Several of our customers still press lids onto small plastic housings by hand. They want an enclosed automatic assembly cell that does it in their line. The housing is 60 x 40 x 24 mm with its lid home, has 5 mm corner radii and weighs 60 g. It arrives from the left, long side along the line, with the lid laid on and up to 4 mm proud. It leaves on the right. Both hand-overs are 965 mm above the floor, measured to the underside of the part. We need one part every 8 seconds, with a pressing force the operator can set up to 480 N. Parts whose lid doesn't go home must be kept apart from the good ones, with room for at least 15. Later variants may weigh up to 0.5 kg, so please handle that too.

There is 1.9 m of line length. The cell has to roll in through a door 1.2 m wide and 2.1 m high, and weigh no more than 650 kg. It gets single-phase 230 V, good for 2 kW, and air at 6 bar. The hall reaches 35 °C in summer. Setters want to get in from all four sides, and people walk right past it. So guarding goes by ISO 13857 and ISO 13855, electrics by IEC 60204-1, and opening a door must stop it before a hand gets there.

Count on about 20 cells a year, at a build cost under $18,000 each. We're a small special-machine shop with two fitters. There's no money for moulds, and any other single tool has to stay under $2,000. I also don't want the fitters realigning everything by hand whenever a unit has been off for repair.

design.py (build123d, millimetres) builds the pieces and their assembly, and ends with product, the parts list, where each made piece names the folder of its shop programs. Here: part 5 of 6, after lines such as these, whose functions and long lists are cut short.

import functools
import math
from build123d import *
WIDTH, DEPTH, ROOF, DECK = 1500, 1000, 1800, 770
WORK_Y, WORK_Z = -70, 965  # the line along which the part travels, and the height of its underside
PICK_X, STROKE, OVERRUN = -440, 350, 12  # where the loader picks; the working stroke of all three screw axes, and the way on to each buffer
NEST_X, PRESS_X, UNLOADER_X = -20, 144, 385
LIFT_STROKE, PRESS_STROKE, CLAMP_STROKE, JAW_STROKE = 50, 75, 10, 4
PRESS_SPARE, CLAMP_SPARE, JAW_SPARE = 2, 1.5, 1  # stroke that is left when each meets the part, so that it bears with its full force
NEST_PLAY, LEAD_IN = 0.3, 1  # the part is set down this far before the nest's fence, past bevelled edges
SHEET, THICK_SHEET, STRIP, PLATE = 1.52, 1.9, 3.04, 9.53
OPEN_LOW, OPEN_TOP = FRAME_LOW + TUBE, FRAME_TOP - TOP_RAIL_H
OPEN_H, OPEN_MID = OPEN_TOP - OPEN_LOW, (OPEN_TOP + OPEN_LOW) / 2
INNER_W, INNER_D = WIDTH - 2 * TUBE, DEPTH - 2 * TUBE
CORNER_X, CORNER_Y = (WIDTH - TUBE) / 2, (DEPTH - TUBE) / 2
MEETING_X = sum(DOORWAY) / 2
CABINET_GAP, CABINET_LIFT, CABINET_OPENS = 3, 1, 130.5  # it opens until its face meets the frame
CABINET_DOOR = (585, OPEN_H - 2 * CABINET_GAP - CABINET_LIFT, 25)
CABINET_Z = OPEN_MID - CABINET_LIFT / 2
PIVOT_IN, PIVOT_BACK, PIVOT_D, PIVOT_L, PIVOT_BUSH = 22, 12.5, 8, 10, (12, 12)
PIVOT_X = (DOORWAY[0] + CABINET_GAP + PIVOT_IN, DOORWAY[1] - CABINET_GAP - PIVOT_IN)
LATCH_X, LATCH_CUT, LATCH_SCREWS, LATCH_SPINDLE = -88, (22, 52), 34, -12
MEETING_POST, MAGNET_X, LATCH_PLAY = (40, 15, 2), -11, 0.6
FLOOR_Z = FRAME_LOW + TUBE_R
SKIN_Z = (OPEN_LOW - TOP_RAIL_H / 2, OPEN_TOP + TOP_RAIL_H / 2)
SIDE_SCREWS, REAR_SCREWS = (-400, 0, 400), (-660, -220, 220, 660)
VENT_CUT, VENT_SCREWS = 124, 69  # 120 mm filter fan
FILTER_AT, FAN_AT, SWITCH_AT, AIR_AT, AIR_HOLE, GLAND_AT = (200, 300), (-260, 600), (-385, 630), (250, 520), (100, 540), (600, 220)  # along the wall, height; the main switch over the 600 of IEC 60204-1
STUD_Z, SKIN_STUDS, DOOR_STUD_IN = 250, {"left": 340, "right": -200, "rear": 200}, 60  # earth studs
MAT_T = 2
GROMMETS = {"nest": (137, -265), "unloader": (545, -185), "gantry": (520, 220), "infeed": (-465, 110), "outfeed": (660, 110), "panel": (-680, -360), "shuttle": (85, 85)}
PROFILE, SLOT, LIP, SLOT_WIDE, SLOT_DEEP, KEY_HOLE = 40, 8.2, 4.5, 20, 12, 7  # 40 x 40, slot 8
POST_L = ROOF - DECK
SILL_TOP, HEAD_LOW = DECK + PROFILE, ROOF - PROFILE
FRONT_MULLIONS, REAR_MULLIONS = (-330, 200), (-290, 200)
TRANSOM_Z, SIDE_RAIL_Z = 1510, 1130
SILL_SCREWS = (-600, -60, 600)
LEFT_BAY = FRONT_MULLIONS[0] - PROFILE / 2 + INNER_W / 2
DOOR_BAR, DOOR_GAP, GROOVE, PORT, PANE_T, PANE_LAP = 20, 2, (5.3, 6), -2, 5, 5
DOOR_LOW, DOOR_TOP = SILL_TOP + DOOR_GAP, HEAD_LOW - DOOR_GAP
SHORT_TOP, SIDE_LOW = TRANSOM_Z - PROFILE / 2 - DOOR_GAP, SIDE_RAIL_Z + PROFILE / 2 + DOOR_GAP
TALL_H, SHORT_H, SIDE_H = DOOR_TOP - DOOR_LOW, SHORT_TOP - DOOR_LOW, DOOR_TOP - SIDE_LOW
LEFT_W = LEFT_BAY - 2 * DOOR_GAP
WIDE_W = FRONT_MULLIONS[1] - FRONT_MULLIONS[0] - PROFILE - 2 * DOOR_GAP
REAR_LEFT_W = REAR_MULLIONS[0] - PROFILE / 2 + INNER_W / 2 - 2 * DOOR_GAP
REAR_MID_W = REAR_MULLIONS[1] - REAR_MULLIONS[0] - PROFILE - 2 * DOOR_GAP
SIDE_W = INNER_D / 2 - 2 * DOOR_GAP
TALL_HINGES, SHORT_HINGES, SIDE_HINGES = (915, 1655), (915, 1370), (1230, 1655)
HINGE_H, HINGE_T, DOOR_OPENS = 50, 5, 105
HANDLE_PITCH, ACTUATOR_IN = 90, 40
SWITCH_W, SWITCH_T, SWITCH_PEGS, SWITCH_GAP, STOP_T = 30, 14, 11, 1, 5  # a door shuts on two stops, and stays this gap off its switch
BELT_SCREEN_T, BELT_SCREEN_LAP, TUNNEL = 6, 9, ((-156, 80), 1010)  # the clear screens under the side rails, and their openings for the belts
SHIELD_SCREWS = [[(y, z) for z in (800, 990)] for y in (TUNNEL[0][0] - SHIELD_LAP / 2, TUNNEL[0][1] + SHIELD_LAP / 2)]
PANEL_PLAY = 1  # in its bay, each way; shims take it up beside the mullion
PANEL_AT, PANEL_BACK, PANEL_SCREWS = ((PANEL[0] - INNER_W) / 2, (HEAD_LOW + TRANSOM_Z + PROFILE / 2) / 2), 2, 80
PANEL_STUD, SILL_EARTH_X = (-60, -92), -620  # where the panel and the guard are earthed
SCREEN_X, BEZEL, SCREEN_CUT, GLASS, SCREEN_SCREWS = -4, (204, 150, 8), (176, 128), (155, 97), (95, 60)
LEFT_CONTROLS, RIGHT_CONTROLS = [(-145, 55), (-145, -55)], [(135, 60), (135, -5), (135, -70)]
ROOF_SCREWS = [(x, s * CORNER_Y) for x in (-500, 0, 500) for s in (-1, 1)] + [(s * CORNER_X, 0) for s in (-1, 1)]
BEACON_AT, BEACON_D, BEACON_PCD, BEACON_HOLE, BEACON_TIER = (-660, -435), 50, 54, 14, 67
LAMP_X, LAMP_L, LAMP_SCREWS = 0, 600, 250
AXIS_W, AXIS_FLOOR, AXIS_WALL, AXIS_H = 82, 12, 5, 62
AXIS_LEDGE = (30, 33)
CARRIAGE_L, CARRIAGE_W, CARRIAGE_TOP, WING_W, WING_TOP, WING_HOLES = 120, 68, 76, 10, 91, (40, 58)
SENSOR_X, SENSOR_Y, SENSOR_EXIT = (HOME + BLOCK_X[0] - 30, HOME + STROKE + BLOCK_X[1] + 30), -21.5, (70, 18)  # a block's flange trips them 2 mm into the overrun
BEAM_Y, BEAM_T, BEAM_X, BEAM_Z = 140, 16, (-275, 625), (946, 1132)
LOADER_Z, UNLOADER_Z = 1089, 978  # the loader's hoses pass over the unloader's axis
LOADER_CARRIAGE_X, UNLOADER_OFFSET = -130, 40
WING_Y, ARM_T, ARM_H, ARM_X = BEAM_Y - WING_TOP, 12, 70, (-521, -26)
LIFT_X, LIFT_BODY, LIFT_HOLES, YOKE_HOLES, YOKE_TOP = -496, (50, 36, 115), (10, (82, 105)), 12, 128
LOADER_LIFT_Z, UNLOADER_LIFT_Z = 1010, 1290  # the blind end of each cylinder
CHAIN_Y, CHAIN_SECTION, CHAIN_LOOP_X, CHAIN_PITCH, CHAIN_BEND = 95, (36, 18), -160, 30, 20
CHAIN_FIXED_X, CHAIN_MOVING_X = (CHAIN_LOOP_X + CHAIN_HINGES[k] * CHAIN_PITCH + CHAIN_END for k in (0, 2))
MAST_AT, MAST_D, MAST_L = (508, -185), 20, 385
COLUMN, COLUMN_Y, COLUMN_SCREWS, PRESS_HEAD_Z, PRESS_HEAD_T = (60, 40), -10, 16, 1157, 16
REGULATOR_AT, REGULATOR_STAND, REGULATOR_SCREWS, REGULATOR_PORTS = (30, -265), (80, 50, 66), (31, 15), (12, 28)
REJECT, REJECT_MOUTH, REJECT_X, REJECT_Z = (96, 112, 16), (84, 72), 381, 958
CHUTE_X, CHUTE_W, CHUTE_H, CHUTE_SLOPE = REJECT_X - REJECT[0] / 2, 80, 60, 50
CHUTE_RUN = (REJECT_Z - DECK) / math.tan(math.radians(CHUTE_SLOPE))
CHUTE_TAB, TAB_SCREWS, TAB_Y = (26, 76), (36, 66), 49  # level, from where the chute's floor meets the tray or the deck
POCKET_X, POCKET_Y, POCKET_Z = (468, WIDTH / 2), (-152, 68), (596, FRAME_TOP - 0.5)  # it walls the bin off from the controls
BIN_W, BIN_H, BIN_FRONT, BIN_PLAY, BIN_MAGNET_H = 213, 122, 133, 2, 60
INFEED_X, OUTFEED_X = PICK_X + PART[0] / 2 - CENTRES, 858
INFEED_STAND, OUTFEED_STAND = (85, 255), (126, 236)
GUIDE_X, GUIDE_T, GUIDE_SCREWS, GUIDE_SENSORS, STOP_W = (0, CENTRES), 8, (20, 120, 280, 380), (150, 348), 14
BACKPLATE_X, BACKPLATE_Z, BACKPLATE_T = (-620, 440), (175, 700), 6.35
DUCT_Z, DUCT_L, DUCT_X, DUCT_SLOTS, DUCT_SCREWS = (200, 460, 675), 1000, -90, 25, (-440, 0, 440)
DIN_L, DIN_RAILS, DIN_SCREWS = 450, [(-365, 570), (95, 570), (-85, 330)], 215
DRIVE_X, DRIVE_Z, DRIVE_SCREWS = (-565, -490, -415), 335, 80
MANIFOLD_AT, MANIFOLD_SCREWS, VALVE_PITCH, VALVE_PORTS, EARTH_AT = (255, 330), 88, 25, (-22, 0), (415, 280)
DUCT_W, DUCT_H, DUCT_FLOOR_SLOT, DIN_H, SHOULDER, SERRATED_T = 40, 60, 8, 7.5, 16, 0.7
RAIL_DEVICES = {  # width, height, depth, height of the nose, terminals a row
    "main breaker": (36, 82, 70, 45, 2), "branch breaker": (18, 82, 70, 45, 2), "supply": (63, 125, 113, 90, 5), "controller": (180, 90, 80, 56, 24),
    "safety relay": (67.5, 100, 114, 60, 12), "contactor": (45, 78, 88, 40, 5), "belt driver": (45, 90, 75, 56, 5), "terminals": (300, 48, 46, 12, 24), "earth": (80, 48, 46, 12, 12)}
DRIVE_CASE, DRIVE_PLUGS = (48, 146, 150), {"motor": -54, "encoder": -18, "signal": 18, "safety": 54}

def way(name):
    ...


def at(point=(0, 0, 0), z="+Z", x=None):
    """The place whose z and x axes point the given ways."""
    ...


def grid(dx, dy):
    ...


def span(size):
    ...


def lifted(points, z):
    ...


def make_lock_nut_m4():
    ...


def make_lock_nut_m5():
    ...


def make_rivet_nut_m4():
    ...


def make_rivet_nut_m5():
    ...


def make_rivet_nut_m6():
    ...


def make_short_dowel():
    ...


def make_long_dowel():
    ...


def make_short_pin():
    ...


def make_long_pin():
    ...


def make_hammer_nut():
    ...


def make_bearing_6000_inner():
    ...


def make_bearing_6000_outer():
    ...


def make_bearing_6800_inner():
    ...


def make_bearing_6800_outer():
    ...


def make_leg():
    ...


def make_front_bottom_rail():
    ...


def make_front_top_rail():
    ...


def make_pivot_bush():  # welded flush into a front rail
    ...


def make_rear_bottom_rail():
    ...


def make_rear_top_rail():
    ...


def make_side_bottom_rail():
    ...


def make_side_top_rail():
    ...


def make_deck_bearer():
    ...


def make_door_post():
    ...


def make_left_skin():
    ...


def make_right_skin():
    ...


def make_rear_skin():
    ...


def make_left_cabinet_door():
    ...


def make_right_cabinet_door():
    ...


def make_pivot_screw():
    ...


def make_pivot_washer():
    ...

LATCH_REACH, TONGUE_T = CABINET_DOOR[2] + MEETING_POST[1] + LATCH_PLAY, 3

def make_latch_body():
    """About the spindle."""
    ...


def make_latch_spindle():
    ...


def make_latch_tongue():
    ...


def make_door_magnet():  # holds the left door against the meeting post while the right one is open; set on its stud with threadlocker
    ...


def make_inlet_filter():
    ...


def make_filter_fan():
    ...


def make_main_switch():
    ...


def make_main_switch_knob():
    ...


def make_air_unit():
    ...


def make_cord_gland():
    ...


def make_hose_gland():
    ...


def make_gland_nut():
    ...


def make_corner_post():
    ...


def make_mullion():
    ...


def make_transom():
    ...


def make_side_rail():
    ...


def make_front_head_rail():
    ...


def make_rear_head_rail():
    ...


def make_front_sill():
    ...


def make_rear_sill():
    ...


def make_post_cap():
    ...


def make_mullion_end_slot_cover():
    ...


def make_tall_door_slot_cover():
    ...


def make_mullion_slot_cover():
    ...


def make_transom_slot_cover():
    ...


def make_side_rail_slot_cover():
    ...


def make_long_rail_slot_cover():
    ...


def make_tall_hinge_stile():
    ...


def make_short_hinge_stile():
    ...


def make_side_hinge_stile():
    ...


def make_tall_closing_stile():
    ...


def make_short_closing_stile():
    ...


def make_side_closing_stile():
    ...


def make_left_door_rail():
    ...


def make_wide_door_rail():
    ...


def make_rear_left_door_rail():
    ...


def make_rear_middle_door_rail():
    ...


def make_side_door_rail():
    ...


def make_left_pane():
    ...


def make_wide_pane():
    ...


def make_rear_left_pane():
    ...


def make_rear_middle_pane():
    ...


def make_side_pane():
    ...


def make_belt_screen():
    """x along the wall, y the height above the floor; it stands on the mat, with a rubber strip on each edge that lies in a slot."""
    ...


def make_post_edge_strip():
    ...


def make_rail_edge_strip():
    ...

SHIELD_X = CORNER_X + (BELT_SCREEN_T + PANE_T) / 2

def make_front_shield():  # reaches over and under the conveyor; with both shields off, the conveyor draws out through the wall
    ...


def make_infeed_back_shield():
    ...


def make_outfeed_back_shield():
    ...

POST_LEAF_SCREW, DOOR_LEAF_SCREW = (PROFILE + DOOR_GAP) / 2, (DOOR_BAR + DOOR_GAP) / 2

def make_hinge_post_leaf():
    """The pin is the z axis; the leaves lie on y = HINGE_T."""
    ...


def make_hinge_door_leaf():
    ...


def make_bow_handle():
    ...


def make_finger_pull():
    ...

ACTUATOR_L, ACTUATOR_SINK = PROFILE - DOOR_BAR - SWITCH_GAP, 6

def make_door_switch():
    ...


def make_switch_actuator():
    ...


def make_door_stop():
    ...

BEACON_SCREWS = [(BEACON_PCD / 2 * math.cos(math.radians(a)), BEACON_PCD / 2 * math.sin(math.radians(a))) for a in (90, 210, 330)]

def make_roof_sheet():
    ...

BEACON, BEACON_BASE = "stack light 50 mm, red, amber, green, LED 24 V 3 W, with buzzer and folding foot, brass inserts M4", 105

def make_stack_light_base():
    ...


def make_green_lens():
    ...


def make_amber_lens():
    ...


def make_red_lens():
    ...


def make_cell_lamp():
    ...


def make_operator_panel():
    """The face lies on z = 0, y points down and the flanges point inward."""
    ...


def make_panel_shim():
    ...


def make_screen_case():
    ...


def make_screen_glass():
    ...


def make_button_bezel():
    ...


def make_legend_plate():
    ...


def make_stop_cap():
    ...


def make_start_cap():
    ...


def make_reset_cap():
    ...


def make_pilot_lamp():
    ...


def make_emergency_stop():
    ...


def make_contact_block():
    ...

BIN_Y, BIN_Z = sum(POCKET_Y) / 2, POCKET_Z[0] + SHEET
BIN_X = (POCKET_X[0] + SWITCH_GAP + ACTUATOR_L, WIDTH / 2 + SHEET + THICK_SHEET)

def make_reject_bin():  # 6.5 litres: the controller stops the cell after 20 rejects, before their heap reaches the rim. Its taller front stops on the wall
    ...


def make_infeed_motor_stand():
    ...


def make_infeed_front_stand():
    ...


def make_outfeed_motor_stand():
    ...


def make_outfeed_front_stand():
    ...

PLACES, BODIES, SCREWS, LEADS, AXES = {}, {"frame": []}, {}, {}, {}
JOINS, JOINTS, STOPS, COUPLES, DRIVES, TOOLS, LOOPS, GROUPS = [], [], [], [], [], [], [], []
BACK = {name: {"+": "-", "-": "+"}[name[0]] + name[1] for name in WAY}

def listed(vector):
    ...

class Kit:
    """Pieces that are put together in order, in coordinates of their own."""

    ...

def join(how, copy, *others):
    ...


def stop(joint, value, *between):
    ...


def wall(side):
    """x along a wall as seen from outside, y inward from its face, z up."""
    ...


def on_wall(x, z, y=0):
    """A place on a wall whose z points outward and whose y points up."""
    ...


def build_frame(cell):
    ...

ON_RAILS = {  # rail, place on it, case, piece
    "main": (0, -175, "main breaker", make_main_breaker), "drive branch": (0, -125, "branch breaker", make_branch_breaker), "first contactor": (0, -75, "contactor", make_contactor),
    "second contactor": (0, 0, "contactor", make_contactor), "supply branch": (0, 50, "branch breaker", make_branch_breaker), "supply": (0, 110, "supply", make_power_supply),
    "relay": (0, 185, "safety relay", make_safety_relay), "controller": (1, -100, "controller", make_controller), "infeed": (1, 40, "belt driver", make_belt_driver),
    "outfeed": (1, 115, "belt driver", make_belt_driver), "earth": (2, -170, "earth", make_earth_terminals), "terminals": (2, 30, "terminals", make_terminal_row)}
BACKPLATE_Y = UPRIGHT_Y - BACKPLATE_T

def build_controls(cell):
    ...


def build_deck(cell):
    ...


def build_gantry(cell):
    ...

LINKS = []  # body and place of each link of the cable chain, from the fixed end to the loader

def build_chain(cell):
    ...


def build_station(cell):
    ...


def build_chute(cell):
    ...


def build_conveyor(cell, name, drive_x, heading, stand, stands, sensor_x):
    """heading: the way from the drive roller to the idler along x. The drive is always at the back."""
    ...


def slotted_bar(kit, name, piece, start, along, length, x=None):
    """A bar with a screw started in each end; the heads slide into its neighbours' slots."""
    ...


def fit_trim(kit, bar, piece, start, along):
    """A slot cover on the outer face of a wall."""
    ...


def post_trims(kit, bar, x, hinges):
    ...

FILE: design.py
def build_guard_frame(cell):
    """Returns the bars of each wall."""
    bars = {}
    for side, y, mullions, sill, head in (("front", -CORNER_Y, FRONT_MULLIONS, make_front_sill, make_front_head_rail), ("rear", CORNER_Y, REAR_MULLIONS, make_rear_sill, make_rear_head_rail)):
        frame, left = cell.kit(side + " guard"), -INNER_W / 2
        bar, bars[side, "sill"] = slotted_bar(frame, "sill", sill, (left, y, DECK + PROFILE / 2), "+X", INNER_W)
        frame.take(bar)
        for k, x in enumerate(mullions):
            bar, bars[side, "mullion", k] = slotted_bar(frame, f"mullion {k + 1}", make_mullion, (x, y, SILL_TOP), "+Z", HEAD_LOW - SILL_TOP)
            frame.take(bar, "+X", WIDTH / 2 - x + PROFILE)
        if side == "front":
            bar, bars["transom"] = slotted_bar(frame, "transom", make_transom, (left, y, TRANSOM_Z), "+X", LEFT_BAY)
            frame.take(bar, "+Z", 320)
        bar, bars[side, "head"] = slotted_bar(frame, "head rail", head, (left, y, ROOF - PROFILE / 2), "+X", INNER_W)
        frame.take(bar, "+X", WIDTH)
        for s in (-1, 1):
            bars[side, "post", s] = frame.fit(make_corner_post, at((s * CORNER_X, y, DECK)), travel=POST_L + PROFILE)
        cell.take(frame, travel=100)
        cell.screws("Cap", 8, 45, [(x, y, SILL_TOP - SLOT_DEEP) for x in SILL_SCREWS], "-Z", travel=120)
    for side, s in (("left", -1), ("right", 1)):
        glazed, edge = cell.kit(side + " screen"), INNER_D / 2 + BELT_SCREEN_LAP
        screen = glazed.fit(make_belt_screen, at((s * CORNER_X, 0, 0), "+X"))
        for end in (-1, 1):
            join("clamp", glazed.fit(make_post_edge_strip, at((s * CORNER_X, end * edge, DECK + MAT_T), x=(-end, 0, 0)), (0, end, 0), 20), screen)
        join("clamp", glazed.fit(make_rail_edge_strip, at((s * CORNER_X, -INNER_D / 2, SIDE_RAIL_Z - PROFILE / 2 + BELT_SCREEN_LAP), "+Y"), travel=20), screen)
        cell.take(glazed, travel=POST_L + PROFILE)
        for name, z in (("rail", SIDE_RAIL_Z), ("head", ROOF - PROFILE / 2)):
            bar, bars[side, name] = slotted_bar(cell, f"{side} {name}", make_side_rail, (s * CORNER_X, -INNER_D / 2, z), "+Y", INNER_D)
            cell.take(bar, travel=ROOF - z + PROFILE)
    for side, y in (("front", -CORNER_Y), ("rear", CORNER_Y)):
        for s in (-1, 1):
            join("press", cell.fit(make_post_cap, at((s * CORNER_X, y, ROOF)), travel=20), bars[side, "post", s])
    seat = Vector(SILL_EARTH_X, -INNER_D / 2, DECK + PROFILE / 2)
    cell.hammer_nut(seat, "+Y", "+X")
    cell.earth_tag("guard", at(seat, "+Y", "+Z"), serrated=True)
    cell.screws("Button", 5, 12, [seat + Vector(0, SERRATED_T + 1, 0)], "-Y")
    return bars


def build_shields(cell):
    for s, back in ((-1, make_infeed_back_shield), (1, make_outfeed_back_shield)):
        for piece, side, holes in zip((make_front_shield, back), ("-Y", "+Y"), SHIELD_SCREWS):
            cell.fit(piece, at((s * SHIELD_X, 0, 0), "+X"), side, 130)
            cell.screws("Button", 4, 20, [(s * (SHIELD_X + PANE_T / 2), y, z) for y, z in holes], (-s, 0, 0))
            for y, z in holes:  # from above, behind the screen
                nut = cell.copy(make_lock_nut_m4, at((s * (CORNER_X - BELT_SCREEN_T / 2), y, z), (-s, 0, 0)))
                cell.steps.append({"put": [nut], "path": [[-s * 40, 0, 0], [0, 0, ROOF - z + PROFILE]]})


def build_operator_panel(cell):
    x, z = PANEL_AT
    front = cell.kit("", wall("front"))
    front.steps = cell.steps
    seats = [(Vector(u, PROFILE / 2, z + v), outward) for u, outward in ((-INNER_W / 2, "+X"), (LEFT_BAY - INNER_W / 2, "-X")) for v in (-PANEL_SCREWS, PANEL_SCREWS)]
    for point, outward in seats:
        front.hammer_nut(point, outward, "+Z")
    pan = front.kit("operator panel", on_wall(x, z, PANEL_BACK))
    pan.earth_stud("panel", at((*PANEL_STUD, -SHEET), "-Z", "-Y"), pan.fit(make_operator_panel, at(z="-Z")))
    front.take(pan, "-Y", 120)
    for point, outward in seats:
        shim = PANEL_PLAY * (outward == "-X")
        if shim:
            front.fit(make_panel_shim, at(point, outward), "+Y", 40)
        front.screws("Button", 5, 12, [point + way(outward) * (shim + SHEET)], BACK[outward])
    face = front.kit("", on_wall(x, z, PANEL_BACK))
    face.steps = cell.steps
    face.unit([(make_screen_case, None), (make_screen_glass, None)], at((SCREEN_X, 0, 0)), travel=60)
    face.screws("Button", 4, 6, [(SCREEN_X + u, v, -SHEET) for u, v in grid(2 * SCREEN_SCREWS[0], 2 * SCREEN_SCREWS[1])], "+Z")
    controls = [[make_pilot_lamp], [make_emergency_stop], [make_button_bezel, make_stop_cap], [make_button_bezel, make_start_cap], [make_button_bezel, make_reset_cap]]
    for (u, v), parts in zip(LEFT_CONTROLS + RIGHT_CONTROLS, controls):
        face.unit([(part, None) for part in parts + [make_legend_plate] * (make_button_bezel in parts)], at((u, v, 0)), travel=30)
        face.fit(make_contact_block, at((u, v, -SHEET)), "-Z", 30)
        face.lead("controls", (u, v, -SHEET - 44), "-Z")
    face.lead("screen", (SCREEN_X, -40, -34), "-Z")


def build_roof(cell):
    for x, y in ROOF_SCREWS:
        cell.hammer_nut((x, y, ROOF), "+Z", "+X" if abs(y) == CORNER_Y else "+Y")
    roof, top = cell.kit("roof"), ROOF + THICK_SHEET
    roof.fit(make_roof_sheet, at((0, 0, ROOF)))
    tiers = [roof.copy(piece, at((*BEACON_AT, top + BEACON_BASE + k * BEACON_TIER))) for k, piece in enumerate((make_green_lens, make_amber_lens, make_red_lens))]
    roof.step([roof.copy(make_stack_light_base, at((*BEACON_AT, top))), *tiers], "+Z", 40)
    roof.screws("Button", 4, 8, [(BEACON_AT[0] + x, BEACON_AT[1] + y, ROOF) for x, y in BEACON_SCREWS], "+Z")
    roof.fit(make_cell_lamp, at((LAMP_X, 0, ROOF)), "-Z")
    roof.screws("Button", 4, 8, [(LAMP_X, s * LAMP_SCREWS, top) for s in (-1, 1)], "-Z")
    cell.take(roof)
    cell.screws("Button", 5, 12, lifted(ROOF_SCREWS, top), "-Z")


def build_door(side, name, edge, hand, width, low, height, hinges, pieces):
    """A glazed door hinged at x = edge of its wall, reaching toward hand."""
    hinge_stile, closing_stile, rail, glass = pieces
    kit = side.kit(name, at((edge + hand * DOOR_GAP / 2, 0, 0)))
    kit.steps = side.steps
    leaf, y, top = kit.kit("leaf", body=name), DOOR_BAR / 2, low + height
    near, far = hand * DOOR_GAP / 2, hand * (DOOR_GAP / 2 + width)
    along, inset = (hand, 0, 0), hand * DOOR_BAR / 2
    leaf.fit(hinge_stile, at((near + inset, y, low), x=along))
    for z, inward in ((low + DOOR_BAR / 2, 1), (top - DOOR_BAR / 2, -1)):  # the tapped face of each rail looks into the cell
        leaf.fit(rail, at(((far - 2 * inset) if inward * hand > 0 else (near + 2 * inset), y, z), (-inward, 0, 0), (0, 0, inward)), along)
    ports = (low + DOOR_BAR / 2 + PORT, top - DOOR_BAR / 2 - PORT)
    leaf.screws("Countersunk", 5, 35, [(near, y, z) for z in ports], along)
    leaf.fit(glass, at(((near + far) / 2, y, low + DOOR_BAR - GROOVE[1]), "-Y"), along, width)
    closing = leaf.fit(closing_stile, at((far - inset, y, low), x=-way(along)), along)
    leaf.screws("Countersunk", 5, 35, [(far, y, z) for z in ports], -way(along))
    grips = span(HANDLE_PITCH) if closing_stile is make_side_closing_stile else (0,)
    leaf.fit(make_bow_handle if len(grips) == 2 else make_finger_pull, at((far - inset, 0, low + height / 2), "-Y", "+Z"), "-Y", 30)
    leaf.screws("Button", 4, 30, [(far - inset, DOOR_BAR, low + height / 2 + z) for z in grips], "-Y")
    target = Vector(far - hand * (DOOR_BAR + ACTUATOR_IN), DOOR_BAR, ports[1])
    leaf.fit(make_switch_actuator, at(target, "+Y"), "+Y", 30)
    leaf.screws("Cap", 5, 25, [target + Vector(0, ACTUATOR_L - ACTUATOR_SINK, 0)], "-Y")
    for z in hinges:
        kit.hammer_nut((-hand * POST_LEAF_SCREW, 0, z), "-Y", "+Z")
        leaves = leaf.unit([(make_hinge_post_leaf, "frame"), (make_hinge_door_leaf, name)], at((0, -HINGE_T, z), (0, 0, hand), along), "-Y", 30)
        leaf.screws("Countersunk", 5, 16, [(hand * DOOR_LEAF_SCREW, -HINGE_T, z)], "+Y")
    seat = Vector(target.X, PROFILE, top + DOOR_GAP + PROFILE / 2)
    kit.hammer_nut(seat, "+Y", "+X")
    kit.fit(make_door_switch, at(seat, "+Y", "-X"), "+Y", 30)
    kit.screws("Cap", 5, 25, [seat + Vector(0, SWITCH_T, 0)], "-Y")
    kit.lead(name, seat + Vector(0, SWITCH_T - 3.5, 0), "-X")
    rests = [(Vector(far - inset, PROFILE, z), across) for z, across in ((seat.Z, "-X"), (low - DOOR_GAP - PROFILE / 2, "+X"))]  # behind both ends of the closing stile
    for point, _ in rests:
        kit.hammer_nut(point, "+Y", "+X")
    stops = kit.step([kit.copy(make_door_stop, at(point, "+Y", across)) for point, across in rests], "+Y", 30)
    kit.screws("Button", 5, 16, [point + Vector(0, STOP_T, 0) for point, _ in rests], "-Y")
    kit.take(leaf, "-Y", 80)
    kit.screws("Countersunk", 5, 16, [(-hand * POST_LEAF_SCREW, -HINGE_T, z) for z in hinges], "+Y")
    kit.joint(name, "hinge", "frame", name, (0, -HINGE_T, hinges[0]), (0, 0, -hand), range=[0, DOOR_OPENS])
    stop(name, 0, closing, stops[0])
    stop(name, DOOR_OPENS, *leaves[::-1])


def build_walls(cell, bars):
    walls = {side: Kit("", wall(side)) for side in ("front", "rear", "left", "right")}
    for kit in walls.values():
        kit.steps = cell.steps
    tall, half = (DOOR_LOW, TALL_H, TALL_HINGES), PROFILE / 2
    tall_stiles = (make_tall_hinge_stile, make_tall_closing_stile)
    wide = (*tall_stiles, make_wide_door_rail, make_wide_pane)
    front, rear = walls["front"], walls["rear"]
    build_door(front, "front left door", -INNER_W / 2, 1, LEFT_W, DOOR_LOW, SHORT_H, SHORT_HINGES, (make_short_hinge_stile, make_short_closing_stile, make_left_door_rail, make_left_pane))
    build_door(front, "front middle door", FRONT_MULLIONS[0] + half, 1, WIDE_W, *tall, wide)
    build_door(front, "front right door", INNER_W / 2, -1, WIDE_W, *tall, wide)
    build_door(rear, "rear right door", -INNER_W / 2, 1, WIDE_W, *tall, wide)
    build_door(rear, "rear middle door", -REAR_MULLIONS[0] - half, -1, REAR_MID_W, *tall, (*tall_stiles, make_rear_middle_door_rail, make_rear_middle_pane))
    build_door(rear, "rear left door", INNER_W / 2, -1, REAR_LEFT_W, *tall, (*tall_stiles, make_rear_left_door_rail, make_rear_left_pane))
    for side, first, second in (("left", "rear", "front"), ("right", "front", "rear")):
        kit = walls[side]
        for hand, end in ((1, first), (-1, second)):
            build_door(kit, f"{side} {end} side door", -hand * INNER_D / 2, hand, SIDE_W, SIDE_LOW, SIDE_H, SIDE_HINGES, (make_side_hinge_stile, make_side_closing_stile, make_side_door_rail, make_side_pane))
            post_trims(kit, bars[end, "post", -1 if side == "left" else 1], -hand * CORNER_Y, SIDE_HINGES)
        for name, z in (("rail", SIDE_RAIL_Z), ("head", ROOF - half)):
            fit_trim(kit, bars[side, name], make_side_rail_slot_cover, (-INNER_D / 2, 0, z), "+X")
    for side, s, mullions in (("front", 1, FRONT_MULLIONS), ("rear", -1, REAR_MULLIONS)):
        kit = walls[side]
        for name, z in (("sill", DECK + half), ("head", ROOF - half)):
            fit_trim(kit, bars[side, name], make_long_rail_slot_cover, (-INNER_W / 2, 0, z), "+X")
        for end in (-1, 1):
            post_trims(kit, bars[side, "post", end], s * end * CORNER_X, SHORT_HINGES if (side, end) == ("front", -1) else TALL_HINGES)
        for piece, z in zip((make_mullion_end_slot_cover, make_tall_door_slot_cover, make_mullion_end_slot_cover), (SILL_TOP, *[z + HINGE_H / 2 for z in TALL_HINGES])):
            fit_trim(kit, bars[side, "mullion", 0], piece, (s * mullions[0], 0, z), "+Z")
        fit_trim(kit, bars[side, "mullion", 1], make_mullion_slot_cover, (s * mullions[1], 0, SILL_TOP), "+Z")
    fit_trim(front, bars["transom"], make_transom_slot_cover, (-INNER_W / 2, 0, TRANSOM_Z), "+X")


def build_cabinet_doors(cell, meeting_post, jambs):
    y, face = PIVOT_BACK - DEPTH / 2, -DEPTH / 2
    cell.fit(make_door_magnet, on_wall(MEETING_X + MAGNET_X, OPEN_MID, face + CABINET_DOOR[2]), "-Y", 40)
    for name, piece, pivot, hand, jamb in (("left cabinet door", make_left_cabinet_door, PIVOT_X[0], 1, jambs[0]), ("right cabinet door", make_right_cabinet_door, PIVOT_X[1], -1, jambs[1])):
        leaf, latched = cell.kit(name, body=name), hand < 0
        door = leaf.fit(piece, at((pivot + hand * (CABINET_DOOR[0] / 2 - PIVOT_IN), face, CABINET_Z), "+Y"))
        leaf.earth_stud(name, at((pivot + hand * DOOR_STUD_IN, face + SHEET, STUD_Z), "+Y", "-X"), door)
        latch = at((LATCH_X, face, CABINET_Z + LATCH_SPINDLE), "-Y")
        if latched:
            body, spindle = leaf.unit([(make_latch_body, None), (make_latch_spindle, "latch")], latch, "-Y", 60)
            leaf.screws("Button", 4, 6, [(LATCH_X, face + SHEET, CABINET_Z + s * LATCH_SCREWS) for s in (-1, 1)], "-Y")
        cell.fit(make_pivot_washer, at((pivot, y, OPEN_LOW)), "-Y", 40)
        cell.take(leaf, "-Y", 100)
        cell.fit(make_pivot_washer, at((pivot, y, OPEN_TOP - CABINET_LIFT), "-Z"), "-Y", 40)
        for z, outward in ((OPEN_LOW, "+Z"), (OPEN_TOP, "-Z")):
            cell.fit(make_pivot_screw, at((pivot, y, z), outward), outward, 20)
        cell.joint(name, "hinge", "frame", name, (pivot, y, OPEN_MID), (0, 0, -hand), range=[0, CABINET_OPENS], after={"latch": 90} if latched else {"latch": 90, "right cabinet door": 90})
        stop(name, 0, door, meeting_post)
        stop(name, CABINET_OPENS, door, jamb)
    cell.fit(make_latch_tongue, latch * Location((0, 0, -LATCH_REACH)), "+Y", 40, "latch")
    cell.screws("Button", 5, 10, [latch.position + Vector(0, LATCH_REACH + TONGUE_T, 0)], "-Y", "latch")
    cell.joint("latch", "hinge", name, "latch", latch.position, "-Y", range=[0, 90], holds_by=[body, spindle])
    for angle in (0, 90):
        stop("latch", angle, spindle, body)


def build_skins(cell):
    def vent(kit, piece, x, z):
        kit.fit(piece, at((x, z, SHEET)), travel=60)
        kit.screws("Button", 4, 8, [(x + u, z + v, 0) for u, v in grid(2 * VENT_SCREWS, 2 * VENT_SCREWS)], "+Z")

    def entry(kit, piece, x, z):
        kit.fit(piece, at((x, z, SHEET)), travel=20)
        kit.fit(make_gland_nut, at((x, z, 0), "-Z"), "-Z", 20)

    skins = {}
    for side, piece, screws in (("left", make_left_skin, SIDE_SCREWS), ("right", make_right_skin, SIDE_SCREWS), ("rear", make_rear_skin, REAR_SCREWS)):
        kit = cell.kit(side + " skin", wall(side) * on_wall(0, 0))
        skins[side] = kit.fit(piece)
        kit.earth_stud(side + " skin", at((SKIN_STUDS[side], STUD_Z, 0), "-Z", "-X"), skins[side])
        if side == "left":
            vent(kit, make_inlet_filter, *FILTER_AT)
        elif side == "right":
            vent(kit, make_filter_fan, *FAN_AT)
            kit.unit([(make_main_switch, None), (make_main_switch_knob, None)], at((*SWITCH_AT, SHEET)), travel=80)
            kit.screws("Button", 4, 8, [(SWITCH_AT[0] + s * 27, SWITCH_AT[1] + s * 27, 0) for s in (-1, 1)], "+Z")
            kit.fit(make_air_unit, at((*AIR_AT, SHEET)))
            kit.screws("Button", 5, 10, [(AIR_AT[0] + s * 50, AIR_AT[1], 0) for s in (-1, 1)], "+Z")
            entry(kit, make_hose_gland, *AIR_HOLE)
        else:
            entry(kit, make_cord_gland, -GLAND_AT[0], GLAND_AT[1])
        cell.take(kit, kit.way("+Z"), 100)
        kit.steps = cell.steps
        kit.screws("Button", 5, 12, [(x, z, SHEET) for x in screws for z in SKIN_Z], "-Z")
    return skins


def build_bin(cell, skin):
    kit = cell.kit("reject bin", at((0, BIN_Y, BIN_Z)), "reject bin")
    box = kit.fit(make_reject_bin)
    kit.fit(make_switch_actuator, at((BIN_X[0], 0, BIN_MAGNET_H), "-X"), "-X", 30)
    kit.screws("Cap", 5, 25, [(BIN_X[0] - ACTUATOR_L + ACTUATOR_SINK, 0, BIN_MAGNET_H)], "+X")
    kit.fit(make_lock_nut_m5, at((BIN_X[0] + THICK_SHEET, 0, BIN_MAGNET_H), "+X"), "+X", 20)
    kit.fit(make_bow_handle, at((BIN_X[1], 0, BIN_H / 2), "+X"), "+X", 30)
    kit.screws("Button", 4, 10, [(BIN_X[1] - THICK_SHEET, y, BIN_H / 2) for y in span(HANDLE_PITCH)], "+X")
    cell.take(kit, "+X", 300)
    kit.joint("reject bin", "slide", "frame", "reject bin", (sum(BIN_X) / 2, 0, 0), "+X", range=[0, math.ceil(BIN_X[1] - BIN_X[0])], comes_out=True)
    stop("reject bin", 0, box, skin)

def build_cell():
    cell = Kit("")
    jambs, meeting_post = build_frame(cell)
    build_controls(cell)
    build_deck(cell)
    build_station(cell)
    build_chute(cell)
    build_conveyor(cell, "infeed", INFEED_X, 1, INFEED_STAND, (make_infeed_motor_stand, make_infeed_front_stand), GUIDE_SENSORS[1])
    build_conveyor(cell, "outfeed", OUTFEED_X, -1, OUTFEED_STAND, (make_outfeed_motor_stand, make_outfeed_front_stand), GUIDE_SENSORS[0])
    build_gantry(cell)
    build_chain(cell)
    bars = build_guard_frame(cell)
    build_shields(cell)
    build_operator_panel(cell)
    build_walls(cell, bars)
    build_roof(cell)
    build_cabinet_doors(cell, meeting_post, jambs)
    build_bin(cell, build_skins(cell)["right"])
    return GROUPS + cell.steps


# ================================================================ Cables and hoses

BEND_RADIUS, HOSE_D, THIN_D, BUNDLE = 4, 6, 3, 6.4  # bend radius in diameters; pitch of hoses side by side
HOSE, SIGNAL, POWER, ENCODER = "#1238d8 plastic", "#aab0b2 plastic", "black rubber", "#23262a rubber"
LIVE, NEUTRAL, EARTH, PLUS, LOW_VOLTAGE, SAFE_OFF = "brown plastic", "#4a8fd8 plastic", "#8fc31f plastic", "red plastic", "#16307a plastic", "yellow plastic"
OVER_DECK, UNDER_DECK = DECK + 40, 713  # where the runs turn into a grommet
VALVES = ("loader lift", "loader grip", "press", "clamp", "unloader lift", "unloader grip")
SEATS = [(r * math.cos(math.radians(60 * k + turn)), r * math.sin(math.radians(60 * k + turn))) for r, turn in ((7.2, 0), (12.5, 30), (14.4, 0)) for k in range(6)]  # in a grommet
LOW_DUCT, MIDDLE_DUCT, TOP_DUCT = range(3)
DUCT_SEATS, DUCT_PITCH = (10, 8), 4.2  # wires over one another and side by side in a duct
DUCT_ENTRIES = {"panel": -340, "infeed": -140, "shuttle": -40, "nest": 60, "gantry": 185, "outfeed": 260, "unloader": 335}  # where each grommet's leads enter the top duct
MARGINS = (DUCT_X - DUCT_L / 2 - 14, DUCT_X + DUCT_L / 2 + 14)  # leads for the middle duct come down beside its ends
SERVO_LANES, HOSE_LANE = {"motor": -690, "encoder": -640}, 265  # the servo cables come down on the left, apart from each other; the hoses as one bundle on the right
NEST_TIE, NEST_BOW = (44, -104), (70, 45, 110)  # from the part: where the nest's lines are tied; their loop runs on forward, and comes back from before and above its grommet
UNLOADER_TIE, UNLOADER_BOW = (29, -15, -100), (50, 40)  # from the lift's blind end: where the head's lines are tied on its side; both ends of their loop lean forward and up
GRIP_BOW, EARTH_BOW = 25, (30, 50)  # slack beside each gripper for its lift's stroke; width and height of the slack in the earth wire of a door or skin
CABLES, TAKEN = [], {}


def cable(d, finish, *legs):
    """Each leg is (body, corner, corner, ...), rounded at its corners; between two legs the cable hangs free."""
    through = []
    for body, *corners in legs:
        corners = [Vector(corner) for corner in corners]
        runs = [b - a for a, b in zip(corners, corners[1:])]
        turns = [0, *(math.tan(math.radians(a.get_angle(b)) / 2) for a, b in zip(runs, runs[1:])), 0]
        room = [(run.length - 0.5) / max(a + b, 1e-6) for run, a, b in zip(runs, turns, turns[1:])]
        backs = [0, *(turn * min(BEND_RADIUS * d, a, b) for turn, a, b in zip(turns[1:], room, room[1:])), 0]
        for k, run in enumerate(runs):
            along = run.normalized()
            through += [[body, listed(point), listed(along)] for point in (corners[k] + along * backs[k], corners[k + 1] - along * backs[k + 1])]
    CABLES.append({"d": d, "finish": finish, "through": through})


def next_free(name):
    TAKEN[name] = TAKEN.get(name, -1) + 1
    return TAKEN[name]


def leaving(lead, length):
    point, outward = lead
    return [point, point + outward * length]


def on_backplate(x, z, h):
    return Vector(x, BACKPLATE_Y - h, z)


def terminal(name, side, k=None):
    """Terminal k, or the next free one, in a device's upper (1) or lower (-1) row, as (x, z, height over the backplate)."""
    rail, x, case, _ = ON_RAILS[name]
    w, h, deep, nose, ways = RAIL_DEVICES[case]
    k = next_free((name, side)) if k is None else k
    return DIN_RAILS[rail][0] + x + (k + 0.5) * w / ways - w / 2, DIN_RAILS[rail][1] + side * (h + nose) / 4, DIN_H + deep - SHOULDER - 4


def drive_plug(axis, plug, pin=None):
    """The middle of a plug, or one of its pins."""
    u, v = (0, 0) if pin is None else (pin % 2 * 8 - 4, pin // 2 * 8 - 4)
    return DRIVE_X[list(AXES).index(axis)] + u, DRIVE_Z + DRIVE_PLUGS[plug] + v, DRIVE_CASE[2] + 10


def valve_port(name, k):
    return MANIFOLD_AT[0] + (VALVES.index(name) - 2.5) * VALVE_PITCH, MANIFOLD_AT[1] + VALVE_PORTS[k], 59


def manifold_inlet(s, row):
    return MANIFOLD_AT[0] + s * (MANIFOLD_SCREWS - 4), MANIFOLD_AT[1] + row * 20, 22


def in_duct(duct, *ends, room=13):
    """The corners of a way from one end to the other through the slots of a duct; the ends are terminals, or lie in line with a slot or an open end and face the duct. room: for the bends beside it."""
    k, (over, beside), sides = next_free(duct), DUCT_SEATS, []
    level, across = 14.5 + k % over * DUCT_PITCH, DUCT_Z[duct] + (k // over - (beside - 1) / 2) * DUCT_PITCH
    for x, z, h, *facing in ends:
        slot, edge = DUCT_X + round((x - DUCT_X) / DUCT_SLOTS) * DUCT_SLOTS, DUCT_Z[duct] + math.copysign(DUCT_W / 2 + room, z - DUCT_Z[duct])
        out = max(h + 18, level + room + 11)
        corners = [(x, z, level), (x, across, level)] if facing else [(x, z, h), (x, z, out), (slot, edge, out), (slot, edge, level), (slot, across, level)]
        sides.append([on_backplate(*corner) for corner in corners])
    first, second = sides
    if (first[-1] - second[-1]).length < 1:  # straight across the duct
        first, second = first[:-1], second[:-1]
    return [*first, *second[::-1]]


def wire(finish, duct, *ends):
    cable(THIN_D, finish, ("frame", *in_duct(duct, *ends)))


def by_top_duct(grommet, end):
    return in_duct(TOP_DUCT, (DUCT_ENTRIES[grommet] + next_free(grommet + " entry") // 5 * DUCT_SLOTS, UNDER_DECK, 0, "facing"), end, room=21)


def by_middle_duct(margin, end, z=UNDER_DECK):
    return in_duct(MIDDLE_DUCT, (MARGINS[margin], z, 0, "facing"), end)


def by_hose_lane(end):
    (x, z, h), k = end, next_free("hose lane")
    lane, out = HOSE_LANE + k % 7 * (HOSE_D + 1), 90 + k // 7 * (HOSE_D + 1) + 14 * (z < MANIFOLD_AT[1])
    return [on_backplate(*corner) for corner in ((lane, UNDER_DECK, out), (lane, DUCT_Z[MIDDLE_DUCT], out), (x, z + 50, out), (x, z, out), (x, z, h))]


def by_servo_lane(axis, plug):
    (x, z, h), k = drive_plug(axis, plug), list(AXES).index(axis)
    lane, out = SERVO_LANES[plug] + 8 * k, h + 32 + 8 * k
    return [on_backplate(*corner) for corner in ((lane, UNDER_DECK, out), (lane, z, out), (x, z, out), (x, z, h))]


def through_deck(grommet, onward, top=OVER_DECK):
    """From the height top down through the grommet, and under the deck first across and then along to where the way onward begins."""
    x, y = (a + b for a, b in zip(GROMMETS[grommet], SEATS[next_free(grommet)]))
    return [Vector(x, y, top), Vector(x, y, UNDER_DECK), Vector(onward[0].X, y, UNDER_DECK), *onward]


def to_controls(grommet, end, top=OVER_DECK):
    """A lead to a terminal in the top row, or a hose to the manifold."""
    return through_deck(grommet, by_top_duct(grommet, end) if end[1] > DIN_RAILS[0][1] else by_hose_lane(end), top)


def wire_cabinet():
    middle, top = MIDDLE_DUCT, TOP_DUCT
    drive_tops = [(x, DRIVE_Z + DRIVE_CASE[1] / 2, 0, "facing") for x in DRIVE_X]
    first, second, mirror, coil = "first contactor", "second contactor", 3, 4  # poles 0 and 1 carry the mains; pole 2 stays empty, between them and the 24 V
    for pole, finish in enumerate((LIVE, NEUTRAL)):
        for source, load in (("main", "drive branch"), ("drive branch", "supply branch"), (first, second)):
            wire(finish, top, terminal(source, 1, pole), terminal(load, 1, pole))
        wire(finish, middle, terminal("drive branch", -1, pole), terminal(first, -1, pole))
        wire(finish, middle, terminal("supply branch", -1, pole), terminal("supply", -1))
        for source, load in zip((terminal(second, -1, pole), *drive_tops[:0:-1]), drive_tops[::-1]):
            wire(finish, middle, source, load)
    for end in (terminal("supply", -1), *drive_tops, terminal("terminals", 1)):  # the last one earths the 0 V
        wire(EARTH, middle, terminal("earth", 1), end)
    for finish in (PLUS, LOW_VOLTAGE):
        for name in ("supply", "controller", "relay"):
            wire(finish, middle, terminal("terminals", 1), terminal(name, -1))
        for source, load in zip((terminal("terminals", 1), *drive_tops[:0:-1]), drive_tops[::-1]):  # the drives' control supply
            wire(finish, middle, source, load)
    for channel in (0, 1):  # safe torque off, from drive to drive
        plugs = [(drive_plug(axis, "safety", channel + 2), drive_plug(axis, "safety", channel)) for axis in AXES][::-1]
        for source, (load, _) in zip((terminal("relay", -1), *[onward for _, onward in plugs]), plugs):
            wire(SAFE_OFF, middle, source, load)
    wire(PLUS, middle, terminal("terminals", 1), terminal("relay", -1))  # feeds the relay's contacts
    coils = (MANIFOLD_AT[0] + 5, MANIFOLD_AT[1] + 62, 0, "facing")
    wire(PLUS, middle, terminal("relay", -1), coils)
    for name in ("infeed", "outfeed"):
        wire(PLUS, middle, terminal("relay", -1), terminal(name, -1))
        wire(LOW_VOLTAGE, middle, terminal("terminals", 1), terminal(name, -1))
    wire(SIGNAL, top, terminal(first, 1, mirror), terminal(second, 1, mirror))
    for name in (first, second):
        wire(PLUS, top, terminal("relay", 1), terminal(name, 1, coil))
        wire(LOW_VOLTAGE, middle, terminal("terminals", 1), terminal(name, -1, coil))
        wire(SIGNAL, middle, terminal("relay", -1), terminal(name, -1, mirror))
    for name in ("infeed", "outfeed", "relay"):
        wire(SIGNAL, middle, terminal("controller", -1), terminal(name, -1))
    for end in (*[drive_plug(axis, "signal", 3) for axis in AXES], coils):
        wire(SIGNAL, middle, terminal("controller", -1), end)

    right, rear = WIDTH / 2 + SHEET, DEPTH / 2
    (gland_x, gland_z), switch = GLAND_AT, Vector(right - 60, *SWITCH_AT)
    inside = [(gland_x, rear + 80, gland_z), (gland_x, SWITCH_AT[0] + 10, gland_z), (gland_x, SWITCH_AT[0] + 10, SWITCH_AT[1]), switch + Vector(0, 10, 0)]
    cable(10, POWER, ("frame", (gland_x, rear + 260, 5), (gland_x, rear + 130, 5), *inside))
    for pole, finish in enumerate((LIVE, NEUTRAL)):
        start, onward = switch + Vector(0, -10, 8 * pole), in_duct(middle, (MARGINS[1], switch.Z + 8 * pole, 0, "facing"), terminal("main", -1, pole))
        cable(THIN_D, finish, ("frame", start, (onward[0].X, start.Y, start.Z), *onward))
    tail = Vector(right + 28, AIR_AT[0] + 93, AIR_AT[1])
    cable(10, HOSE, ("frame", tail, (tail.X, rear - 60, tail.Z), (tail.X, rear + 60, 5), (tail.X - 130, rear + 260, 5)))  # shop air
    fan = Vector(right - 40, FAN_AT[0] - 54, FAN_AT[1] + 54)
    cable(THIN_D, SIGNAL, ("frame", fan, (MARGINS[1], fan.Y, fan.Z), *by_middle_duct(1, terminal("terminals", 1), fan.Z)))
    (bin_switch, _), = LEADS["bin switch"]
    onward = in_duct(top, (MARGINS[1], UNDER_DECK, 0, "facing"), terminal("relay", 1), room=21)
    cable(4, SIGNAL, ("frame", bin_switch, *[(x, POCKET_Y[0], z) for x, z in ((bin_switch.X, bin_switch.Z), (bin_switch.X, UNDER_DECK), (onward[0].X, UNDER_DECK))], *onward))

    def from_air_unit(d, finish, z, y_shift, z_shift, onward):
        """Through the gland, under the bin's pocket and round the backplate's edge."""
        unit, hole = Vector(right + 52, AIR_AT[0] - 46, AIR_AT[1] + z), Vector(right, AIR_HOLE[0] + y_shift, AIR_HOLE[1] + z_shift)
        inner = BACKPLATE_X[1] + 30 + 3 * y_shift
        cable(d, finish, ("frame", *leaving((unit, way("+X")), 35), hole + Vector(87, 0, 0), (inner, hole.Y, hole.Z), (inner, onward[0].Y, hole.Z), *onward))

    x, z, h = manifold_inlet(1, 1)
    from_air_unit(8, HOSE, 0, 0, -1.9, [on_backplate(BACKPLATE_X[1] + 30, z, 90), on_backplate(x, z, 90), on_backplate(x, z, h)])
    for s, name in ((-1, "relay"), (1, "controller")):  # dump valve and feedback contact; the pressure switch's other output
        from_air_unit(THIN_D, SIGNAL, 14 + 2 * s, 2.2 * s, 3.2, by_middle_duct(1, terminal(name, -1), AIR_HOLE[1] + 3.2))


def wire_earth():
    """The cord's earth core goes straight to the earth terminals; from there each metal part has a wire of its own."""
    def by_low_duct(x, z):
        return in_duct(LOW_DUCT, (x, z, 0, "facing"), terminal("earth", -1))

    def along_floor(point):
        k = next_free("floor")
        lane = FLOOR_Z + SHEET + 4 + k * (THIN_D + 0.2)
        return [(point.X, point.Y, lane), *by_low_duct(DUCT_X + (k - 9) * DUCT_SLOTS, lane)]

    switch = Vector(WIDTH / 2 + SHEET - 60, SWITCH_AT[0], SWITCH_AT[1] - 14)
    onward = by_low_duct(MARGINS[1] + 10, switch.Z)
    cable(THIN_D, EARTH, ("frame", switch, (onward[0].X, switch.Y, switch.Z), *onward))
    tag, _ = LEADS["backplate earth"][0]
    cable(THIN_D, EARTH, ("frame", tag, tag - Vector(0, 0, 8), *by_low_duct(MARGINS[1], tag.Z - 28)))
    floor, deck, guard, panel = (LEADS[name + " earth"][0] for name in ("floor", "deck", "guard", "panel"))
    cable(THIN_D, EARTH, ("frame", floor[0], *along_floor(leaving(floor, 40)[1])))
    off_deck = leaving(deck, 25)
    cable(THIN_D, EARTH, ("frame", *off_deck, *[(x, off_deck[1].Y, UNDER_DECK) for x in (off_deck[1].X, MARGINS[0])], *by_middle_duct(0, terminal("earth", 1))))
    off_sill = leaving(guard, 14)
    cable(THIN_D, EARTH, ("frame", *off_sill, off_sill[1] + Vector(0, 40, 0), *through_deck("panel", by_middle_duct(0, terminal("earth", 1)), OVER_DECK - 15)))
    off_panel = leaving(panel, 20)
    down_the_post(THIN_D, EARTH, [*off_panel, off_panel[1] + Vector(0, 75, 0)], by_middle_duct(0, terminal("earth", 1)))
    for name in ("left skin", "right skin", "rear skin", "left cabinet door", "right cabinet door"):
        body, lead = name if name in BODIES else "frame", LEADS[name + " earth"][0]
        point = lead[0]
        inward = Vector(-math.copysign(1, point.X), 0) if abs(point.X) > INNER_W / 2 else Vector(0, -math.copysign(1, point.Y))
        low = leaving(lead, 30)
        rise = low[1] + inward * 70 + Vector(0, 0, EARTH_BOW[1])
        fall = rise + inward * EARTH_BOW[0]  # it is free from its tag to the floor
        cable(THIN_D, EARTH, (body, *low, low[1] + inward * 20), ("frame", rise - Vector(0, 0, 15), rise, fall, *along_floor(fall)))


def wire_axes():
    for name in AXES:
        for (point, _), d, finish, plug in zip(LEADS[name + " servo"], (7, 6), (POWER, ENCODER), ("motor", "encoder")):
            if name == "shuttle":  # back to under the beam, and along it
                corners = [point, (point.X, BEAM_Y - 8 * (plug == "encoder"), point.Z)]
            else:
                corners = [point, (point.X, point.Y, OVER_DECK + 2 * d - 12)]
            cable(d, finish, ("frame", *corners, *through_deck("shuttle", by_servo_lane(name, plug))))
        x, z = SENSOR_EXIT
        wall_y, out = THIN_D / 2 + 0.2 - AXIS_LEDGE[0], (x, -AXIS_W / 2 - 75)
        near = [(SENSOR_X[0] + 12, SENSOR_Y, z - 1.6), (x, SENSOR_Y, z - 1.6), (*out, z - 1.6)]
        far = [(SENSOR_X[1] - 12, SENSOR_Y, z + 3), (SENSOR_X[1] - 35, wall_y, z + 3), (x + 45, wall_y, z + 3), (x + 22, SENSOR_Y + 2, z + 1.6), (x, SENSOR_Y + 2, z + 1.6), (*out, z + 1.6)]
        for pin, corners in enumerate((near, far)):  # to the drive's limit inputs
            corners = [Vector(AXES[name].point(corner)) for corner in corners]
            if name != "shuttle":
                corners[-1] = Vector(corners[-1].X, corners[-1].Y, OVER_DECK - 10)
            cable(THIN_D, SIGNAL, ("frame", *corners, *through_deck("shuttle", by_middle_duct(0, drive_plug(name, "signal", pin)), OVER_DECK - 10)))


def head_lines(name):
    """What goes to one head: (moving with, lead, diameter, finish, end on the backplate), hoses first."""
    lift, grip = name + " lift", name + " grip"
    hoses = [(body, lead, HOSE_D, HOSE, valve_port(valve, k)) for body, valve in ((lift, grip), (name, lift)) for k, lead in enumerate(LEADS[valve + " air"])]
    return hoses + [(body, lead, THIN_D, SIGNAL, terminal("controller", 1)) for body, valve in ((lift, grip), (name, lift)) for lead in LEADS[valve + " switch"]]


def wire_loader():
    """Under the arm, up behind the chain post, through the chain, along the tray and down behind the beam."""
    arm_low, behind = LOADER_Z - ARM_H / 2, WING_Y + HOSE_D / 2 + 0.5
    for k, (body, lead, d, finish, end) in enumerate(head_lines("loader")):
        point, outward = lead
        hose = d == HOSE_D
        row = k * BUNDLE if hose else 3.75 * BUNDLE + (k - 4) * (THIN_D + 0.2)
        y, z = ((k - 1.5) * BUNDLE, -2) if hose else ((k - 5) * BUNDLE, 3.4)  # in the chain
        arm_y, under = (WING_Y - 4 - k % 2 * BUNDLE, arm_low - 4 - k // 2 * BUNDLE) if hose else (WING_Y - 3 - (k - 4) * 4, arm_low - 2.4 - 2 * BUNDLE)
        rise, mouth = LOADER_CARRIAGE_X + CARRIAGE_L / 2 + HOSE_D + row, (LINKS[-1][1] * Location((CHAIN_PITCH / 2, y, z))).position
        bow = CHAIN_MOVING_X + 50 + row / 3
        up = [(rise - 100, arm_y, under), (rise - 60, arm_y, under - 12), (rise, behind, under - 12), (rise, behind, LOADER_Z), (rise, behind, BEAM_Z[1] + 30),
              (bow - 18, mouth.Y, mouth.Z - 95), (bow, mouth.Y, mouth.Z - 45), (bow - 8, mouth.Y, mouth.Z), mouth]
        if body == "loader":
            turn_x = LIFT_X - LIFT_BODY[0] / 2 - 14 - 2 * d
            head = [("loader", point, (turn_x, point.Y, point.Z), (turn_x, WORK_Y + 35, point.Z), (turn_x, arm_y, under), *up)]
        else:
            turn_x = PICK_X + 55 + row
            slack = [point, *[(turn_x + GRIP_BOW, point.Y + back, point.Z) for back in (0, GRIP_BOW)]] if hose else leaving(lead, 12)
            head = [(body, *slack), ("loader", (turn_x, arm_y - 40, under), (turn_x, arm_y, under), *up)]
        links = [(link, *[(place * Location((CHAIN_PITCH / 2 + x, y, z))).position for x in (3, -3)]) for link, place in LINKS[-2:0:-1]]
        start, down = (LINKS[0][1] * Location((CHAIN_PITCH / 2, y, z))).position, to_controls("gantry", end, BEAM_Z[1] + 40)
        cable(d, finish, *head, *links, ("frame", start, (down[0].X - 90, start.Y, start.Z), (down[0].X, start.Y + 10, down[0].Z), *down))


def wire_unloader():
    """The lines come from behind into the tie on the lift's side. From there a free loop, long enough for the whole travel, leads to the eye, and they go down beside the mast."""
    lean = Vector(0, -UNLOADER_BOW[0], UNLOADER_BOW[1])
    for k, (body, lead, d, finish, end) in enumerate(head_lines("unloader")):
        point, outward = lead
        tie = Vector(UNLOADER_X + k % 2 * BUNDLE, WORK_Y, UNLOADER_LIFT_Z + k // 2 * BUNDLE) + Vector(UNLOADER_TIE)
        behind, slack = tie + Vector(0, 2 * GRIP_BOW, 0), Vector(tie.X + GRIP_BOW, point.Y, point.Z)
        loop = [behind, tie, tie - Vector(0, 30, 0), tie + lean]
        if body == "unloader":
            head = [(body, point, slack, (slack.X, behind.Y, behind.Z + 50), *loop)]
        else:
            bow = [point, slack, slack + Vector(0, GRIP_BOW, 0)] if d == HOSE_D else [*leaving(lead, 14), *[slack + Vector(0, 14, up) for up in (0, 14)]]
            head = [(body, *bow), ("unloader", behind - Vector(0, 0, 25), *loop)]
        down = to_controls("unloader", end, DECK + MAST_L + 22)
        cable(d, finish, *head, ("frame", down[0] + lean + Vector(0, 0, 20), down[0] + lean, *down))


def wire_station():
    side = PRESS_X - COLUMN[0] / 2 - 5
    for k, lead in enumerate(LEADS["press air"] + LEADS["press switch"]):  # down the left side of the column
        air, y = k < 2, COLUMN_Y + 4 + k * BUNDLE
        end, first = valve_port("press", k) if air else terminal("controller", 1), leaving(lead, (55, 30, 14, 14)[k])
        x = min(side, first[1].X)
        cable(HOSE_D if air else THIN_D, HOSE if air else SIGNAL, ("frame", *first, (x, y + 14, min(first[1].Z, PRESS_HEAD_Z + 55)), (x, y + 14, OVER_DECK + 10), *to_controls("shuttle", end)))
    for k, lead in enumerate(LEADS["clamp air"] + LEADS["clamp switch"]):  # a free loop from the nest to the deck, long enough for the whole travel
        air, (point, outward) = k < 2, lead
        end = valve_port("clamp", k) if air else terminal("controller", 1)
        tie = Vector(NEST_X + NEST_TIE[0] - k % 2 * BUNDLE, WORK_Y + NEST_TIE[1], LEADS["clamp air"][0][0].Z - k // 2 * BUNDLE)
        corners = [point, (tie.X, point.Y, tie.Z)] if air else [point, (point.X, tie.Y + 12, point.Z), tie + Vector(0, 12, 0)]
        down = to_controls("nest", end)
        cable(HOSE_D if air else THIN_D, HOSE if air else LOW_VOLTAGE, ("shuttle", *corners, tie - Vector(0, NEST_BOW[0], 0)), ("frame", (down[0].X, down[0].Y - NEST_BOW[1], DECK + NEST_BOW[2]), *down))
    for row, z in zip((-1, 1), REGULATOR_PORTS):  # the press valve is fed through the regulator
        port, down = Vector(REGULATOR_AT[0] + 33, REGULATOR_AT[1], DECK + REGULATOR_STAND[2] + z), to_controls("nest", manifold_inlet(-1, row))
        cable(HOSE_D, HOSE, ("frame", port, port + Vector(20 + z / 2, 0, 0), *down))
    for name, grommet in (("infeed", "panel"), ("outfeed", "unloader")):
        motor, sensor = leaving(LEADS[name + " motor"][0], 35), leaving(LEADS[name + " sensor"][0], 70)
        sag = [motor[1] + Vector(-78, -15, -45)] if name == "infeed" else []
        cable(4, POWER, ("frame", *motor, *sag, *to_controls(grommet, terminal(name, 1))))
        cable(4, SIGNAL, ("frame", *sensor, sensor[1] - Vector(0, 0, 110), *to_controls(name, terminal("controller", 1))))
    off_tray = leaving(LEADS["reject sensor"][0], 13)
    beside = [Vector(CHUTE_X + TAB_SCREWS[1] + x, WORK_Y + CHUTE_W / 2 + 2.5, z) for x, z in ((0, REJECT_Z - 35), (CHUTE_RUN - 50, DECK + 25))]  # down the back of the chute
    cable(4, SIGNAL, ("frame", *off_tray, off_tray[1] - Vector(0, 0, 32), *beside, *to_controls("outfeed", terminal("controller", 1), DECK + 25)))


def down_the_post(d, finish, corners, onward):
    """On from the last corner to the left front post, down behind it, and through the deck."""
    x, y, z = 5 - INNER_W / 2, 18 - INNER_D / 2 + 5.2 * next_free("post"), Vector(corners[-1]).Z
    cable(d, finish, ("frame", *corners, (x, y, z), (x, y, OVER_DECK), *through_deck("panel", onward)))


def wire_guard():
    def lead_to(device, corners):
        end = terminal(device, 1)
        down_the_post(4, SIGNAL, corners, by_middle_duct(0, end) if device == "terminals" else by_top_duct("panel", end))

    def side_of(door, s):
        point, onward = LEADS[door][0]
        return point + onward * s * SWITCH_W / 2

    lead_to("relay", [side_of("front left door", 1)])
    for k, lead in enumerate(LEADS["controls"] + LEADS["screen"]):
        lead_to("relay" if k in (1, 4) else "controller", leaving(lead, 30 + 4 * k))
    lead_to("controller", [(*BEACON_AT, ROOF + BEACON_BASE - 5), (*BEACON_AT, HEAD_LOW - 5)])
    lead_to("terminals", leaving((Vector(LAMP_X, -LAMP_L / 2, ROOF - 8), way("-Y")), 70))
    ring = ["front middle door", "front right door", "right front side door", "right rear side door", "rear right door", "rear middle door", "rear left door", "left rear side door", "left front side door"]
    first, second = side_of("front left door", -1), side_of(ring[0], 1)
    cable(4, SIGNAL, ("frame", first, (FRONT_MULLIONS[0], first.Y, first.Z), (FRONT_MULLIONS[0], first.Y, second.Z), second))
    for before, after in zip(ring, ring[1:]):  # the door switches are in series, round the head rails
        start, end, along = side_of(before, -1), side_of(after, 1), LEADS[before][0][1]
        corner = start + along * along.dot(end - start)
        cable(4, SIGNAL, ("frame", start, *[corner] * ((corner - end).length > 1), end))
    last = side_of(ring[-1], -1)
    lead_to("relay", [last, last - Vector(0, 40, 0)])


def route_cables():
    """Fixed runs are tied down every 150 mm, and at both ends of each free loop. Each sensor, switch and gear motor plugs into its lead close by; ties and plugs are left out"""
    for route in (wire_cabinet, wire_earth, wire_loader, wire_unloader, wire_axes, wire_station, wire_guard):
        route()
    return CABLES
if __name__ == "__main__":
    order, grip = build_cell(), JAW_STROKE - JAW_SPARE - NEST_PLAY
    assembly = Compound(children=[
        *[place * make_lock_nut_m4() for place in PLACES["Lock nut M4"]],  # Lock nut M4
        *[place * make_lock_nut_m5() for place in PLACES["Lock nut M5"]],  # Lock nut M5
        *[place * make_rivet_nut_m4() for place in PLACES["Rivet nut M4"]],  # Rivet nut M4
        *[place * make_rivet_nut_m5() for place in PLACES["Rivet nut M5"]],  # Rivet nut M5
        *[place * make_rivet_nut_m6() for place in PLACES["Rivet nut M6"]],  # Rivet nut M6
        *[place * make_short_dowel() for place in PLACES["Dowel 6x24"]],  # Dowel 6x24
        *[place * make_long_dowel() for place in PLACES["Dowel 6x30"]],  # Dowel 6x30
        *[place * make_short_pin() for place in PLACES["Dowel 4x16"]],  # Dowel 4x16
        *[place * make_long_pin() for place in PLACES["Dowel 4x40"]],  # Dowel 4x40
        *[place * make_hammer_nut() for place in PLACES["Hammer nut"]],  # Hammer nut
        *[place * make_bearing_6000_inner() for place in PLACES["Bearing 6000 inner"]],  # Bearing 6000 inner
        *[place * make_bearing_6000_outer() for place in PLACES["Bearing 6000 outer"]],  # Bearing 6000 outer
        *[place * make_bearing_6800_inner() for place in PLACES["Bearing 6800 inner"]],  # Bearing 6800 inner
        *[place * make_bearing_6800_outer() for place in PLACES["Bearing 6800 outer"]],  # Bearing 6800 outer
        *[place * make_leg() for place in PLACES["Leg"]],  # Leg
        *[place * make_front_bottom_rail() for place in PLACES["Front bottom rail"]],  # Front bottom rail
        *[place * make_front_top_rail() for place in PLACES["Front top rail"]],  # Front top rail
        *[place * make_pivot_bush() for place in PLACES["Pivot bush"]],  # Pivot bush
        *[place * make_rear_bottom_rail() for place in PLACES["Rear bottom rail"]],  # Rear bottom rail
        *[place * make_rear_top_rail() for place in PLACES["Rear top rail"]],  # Rear top rail
        *[place * make_side_bottom_rail() for place in PLACES["Side bottom rail"]],  # Side bottom rail
        *[place * make_side_top_rail() for place in PLACES["Side top rail"]],  # Side top rail
        *[place * make_deck_bearer() for place in PLACES["Deck bearer"]],  # Deck bearer
        *[place * make_door_post() for place in PLACES["Door post"]],  # Door post
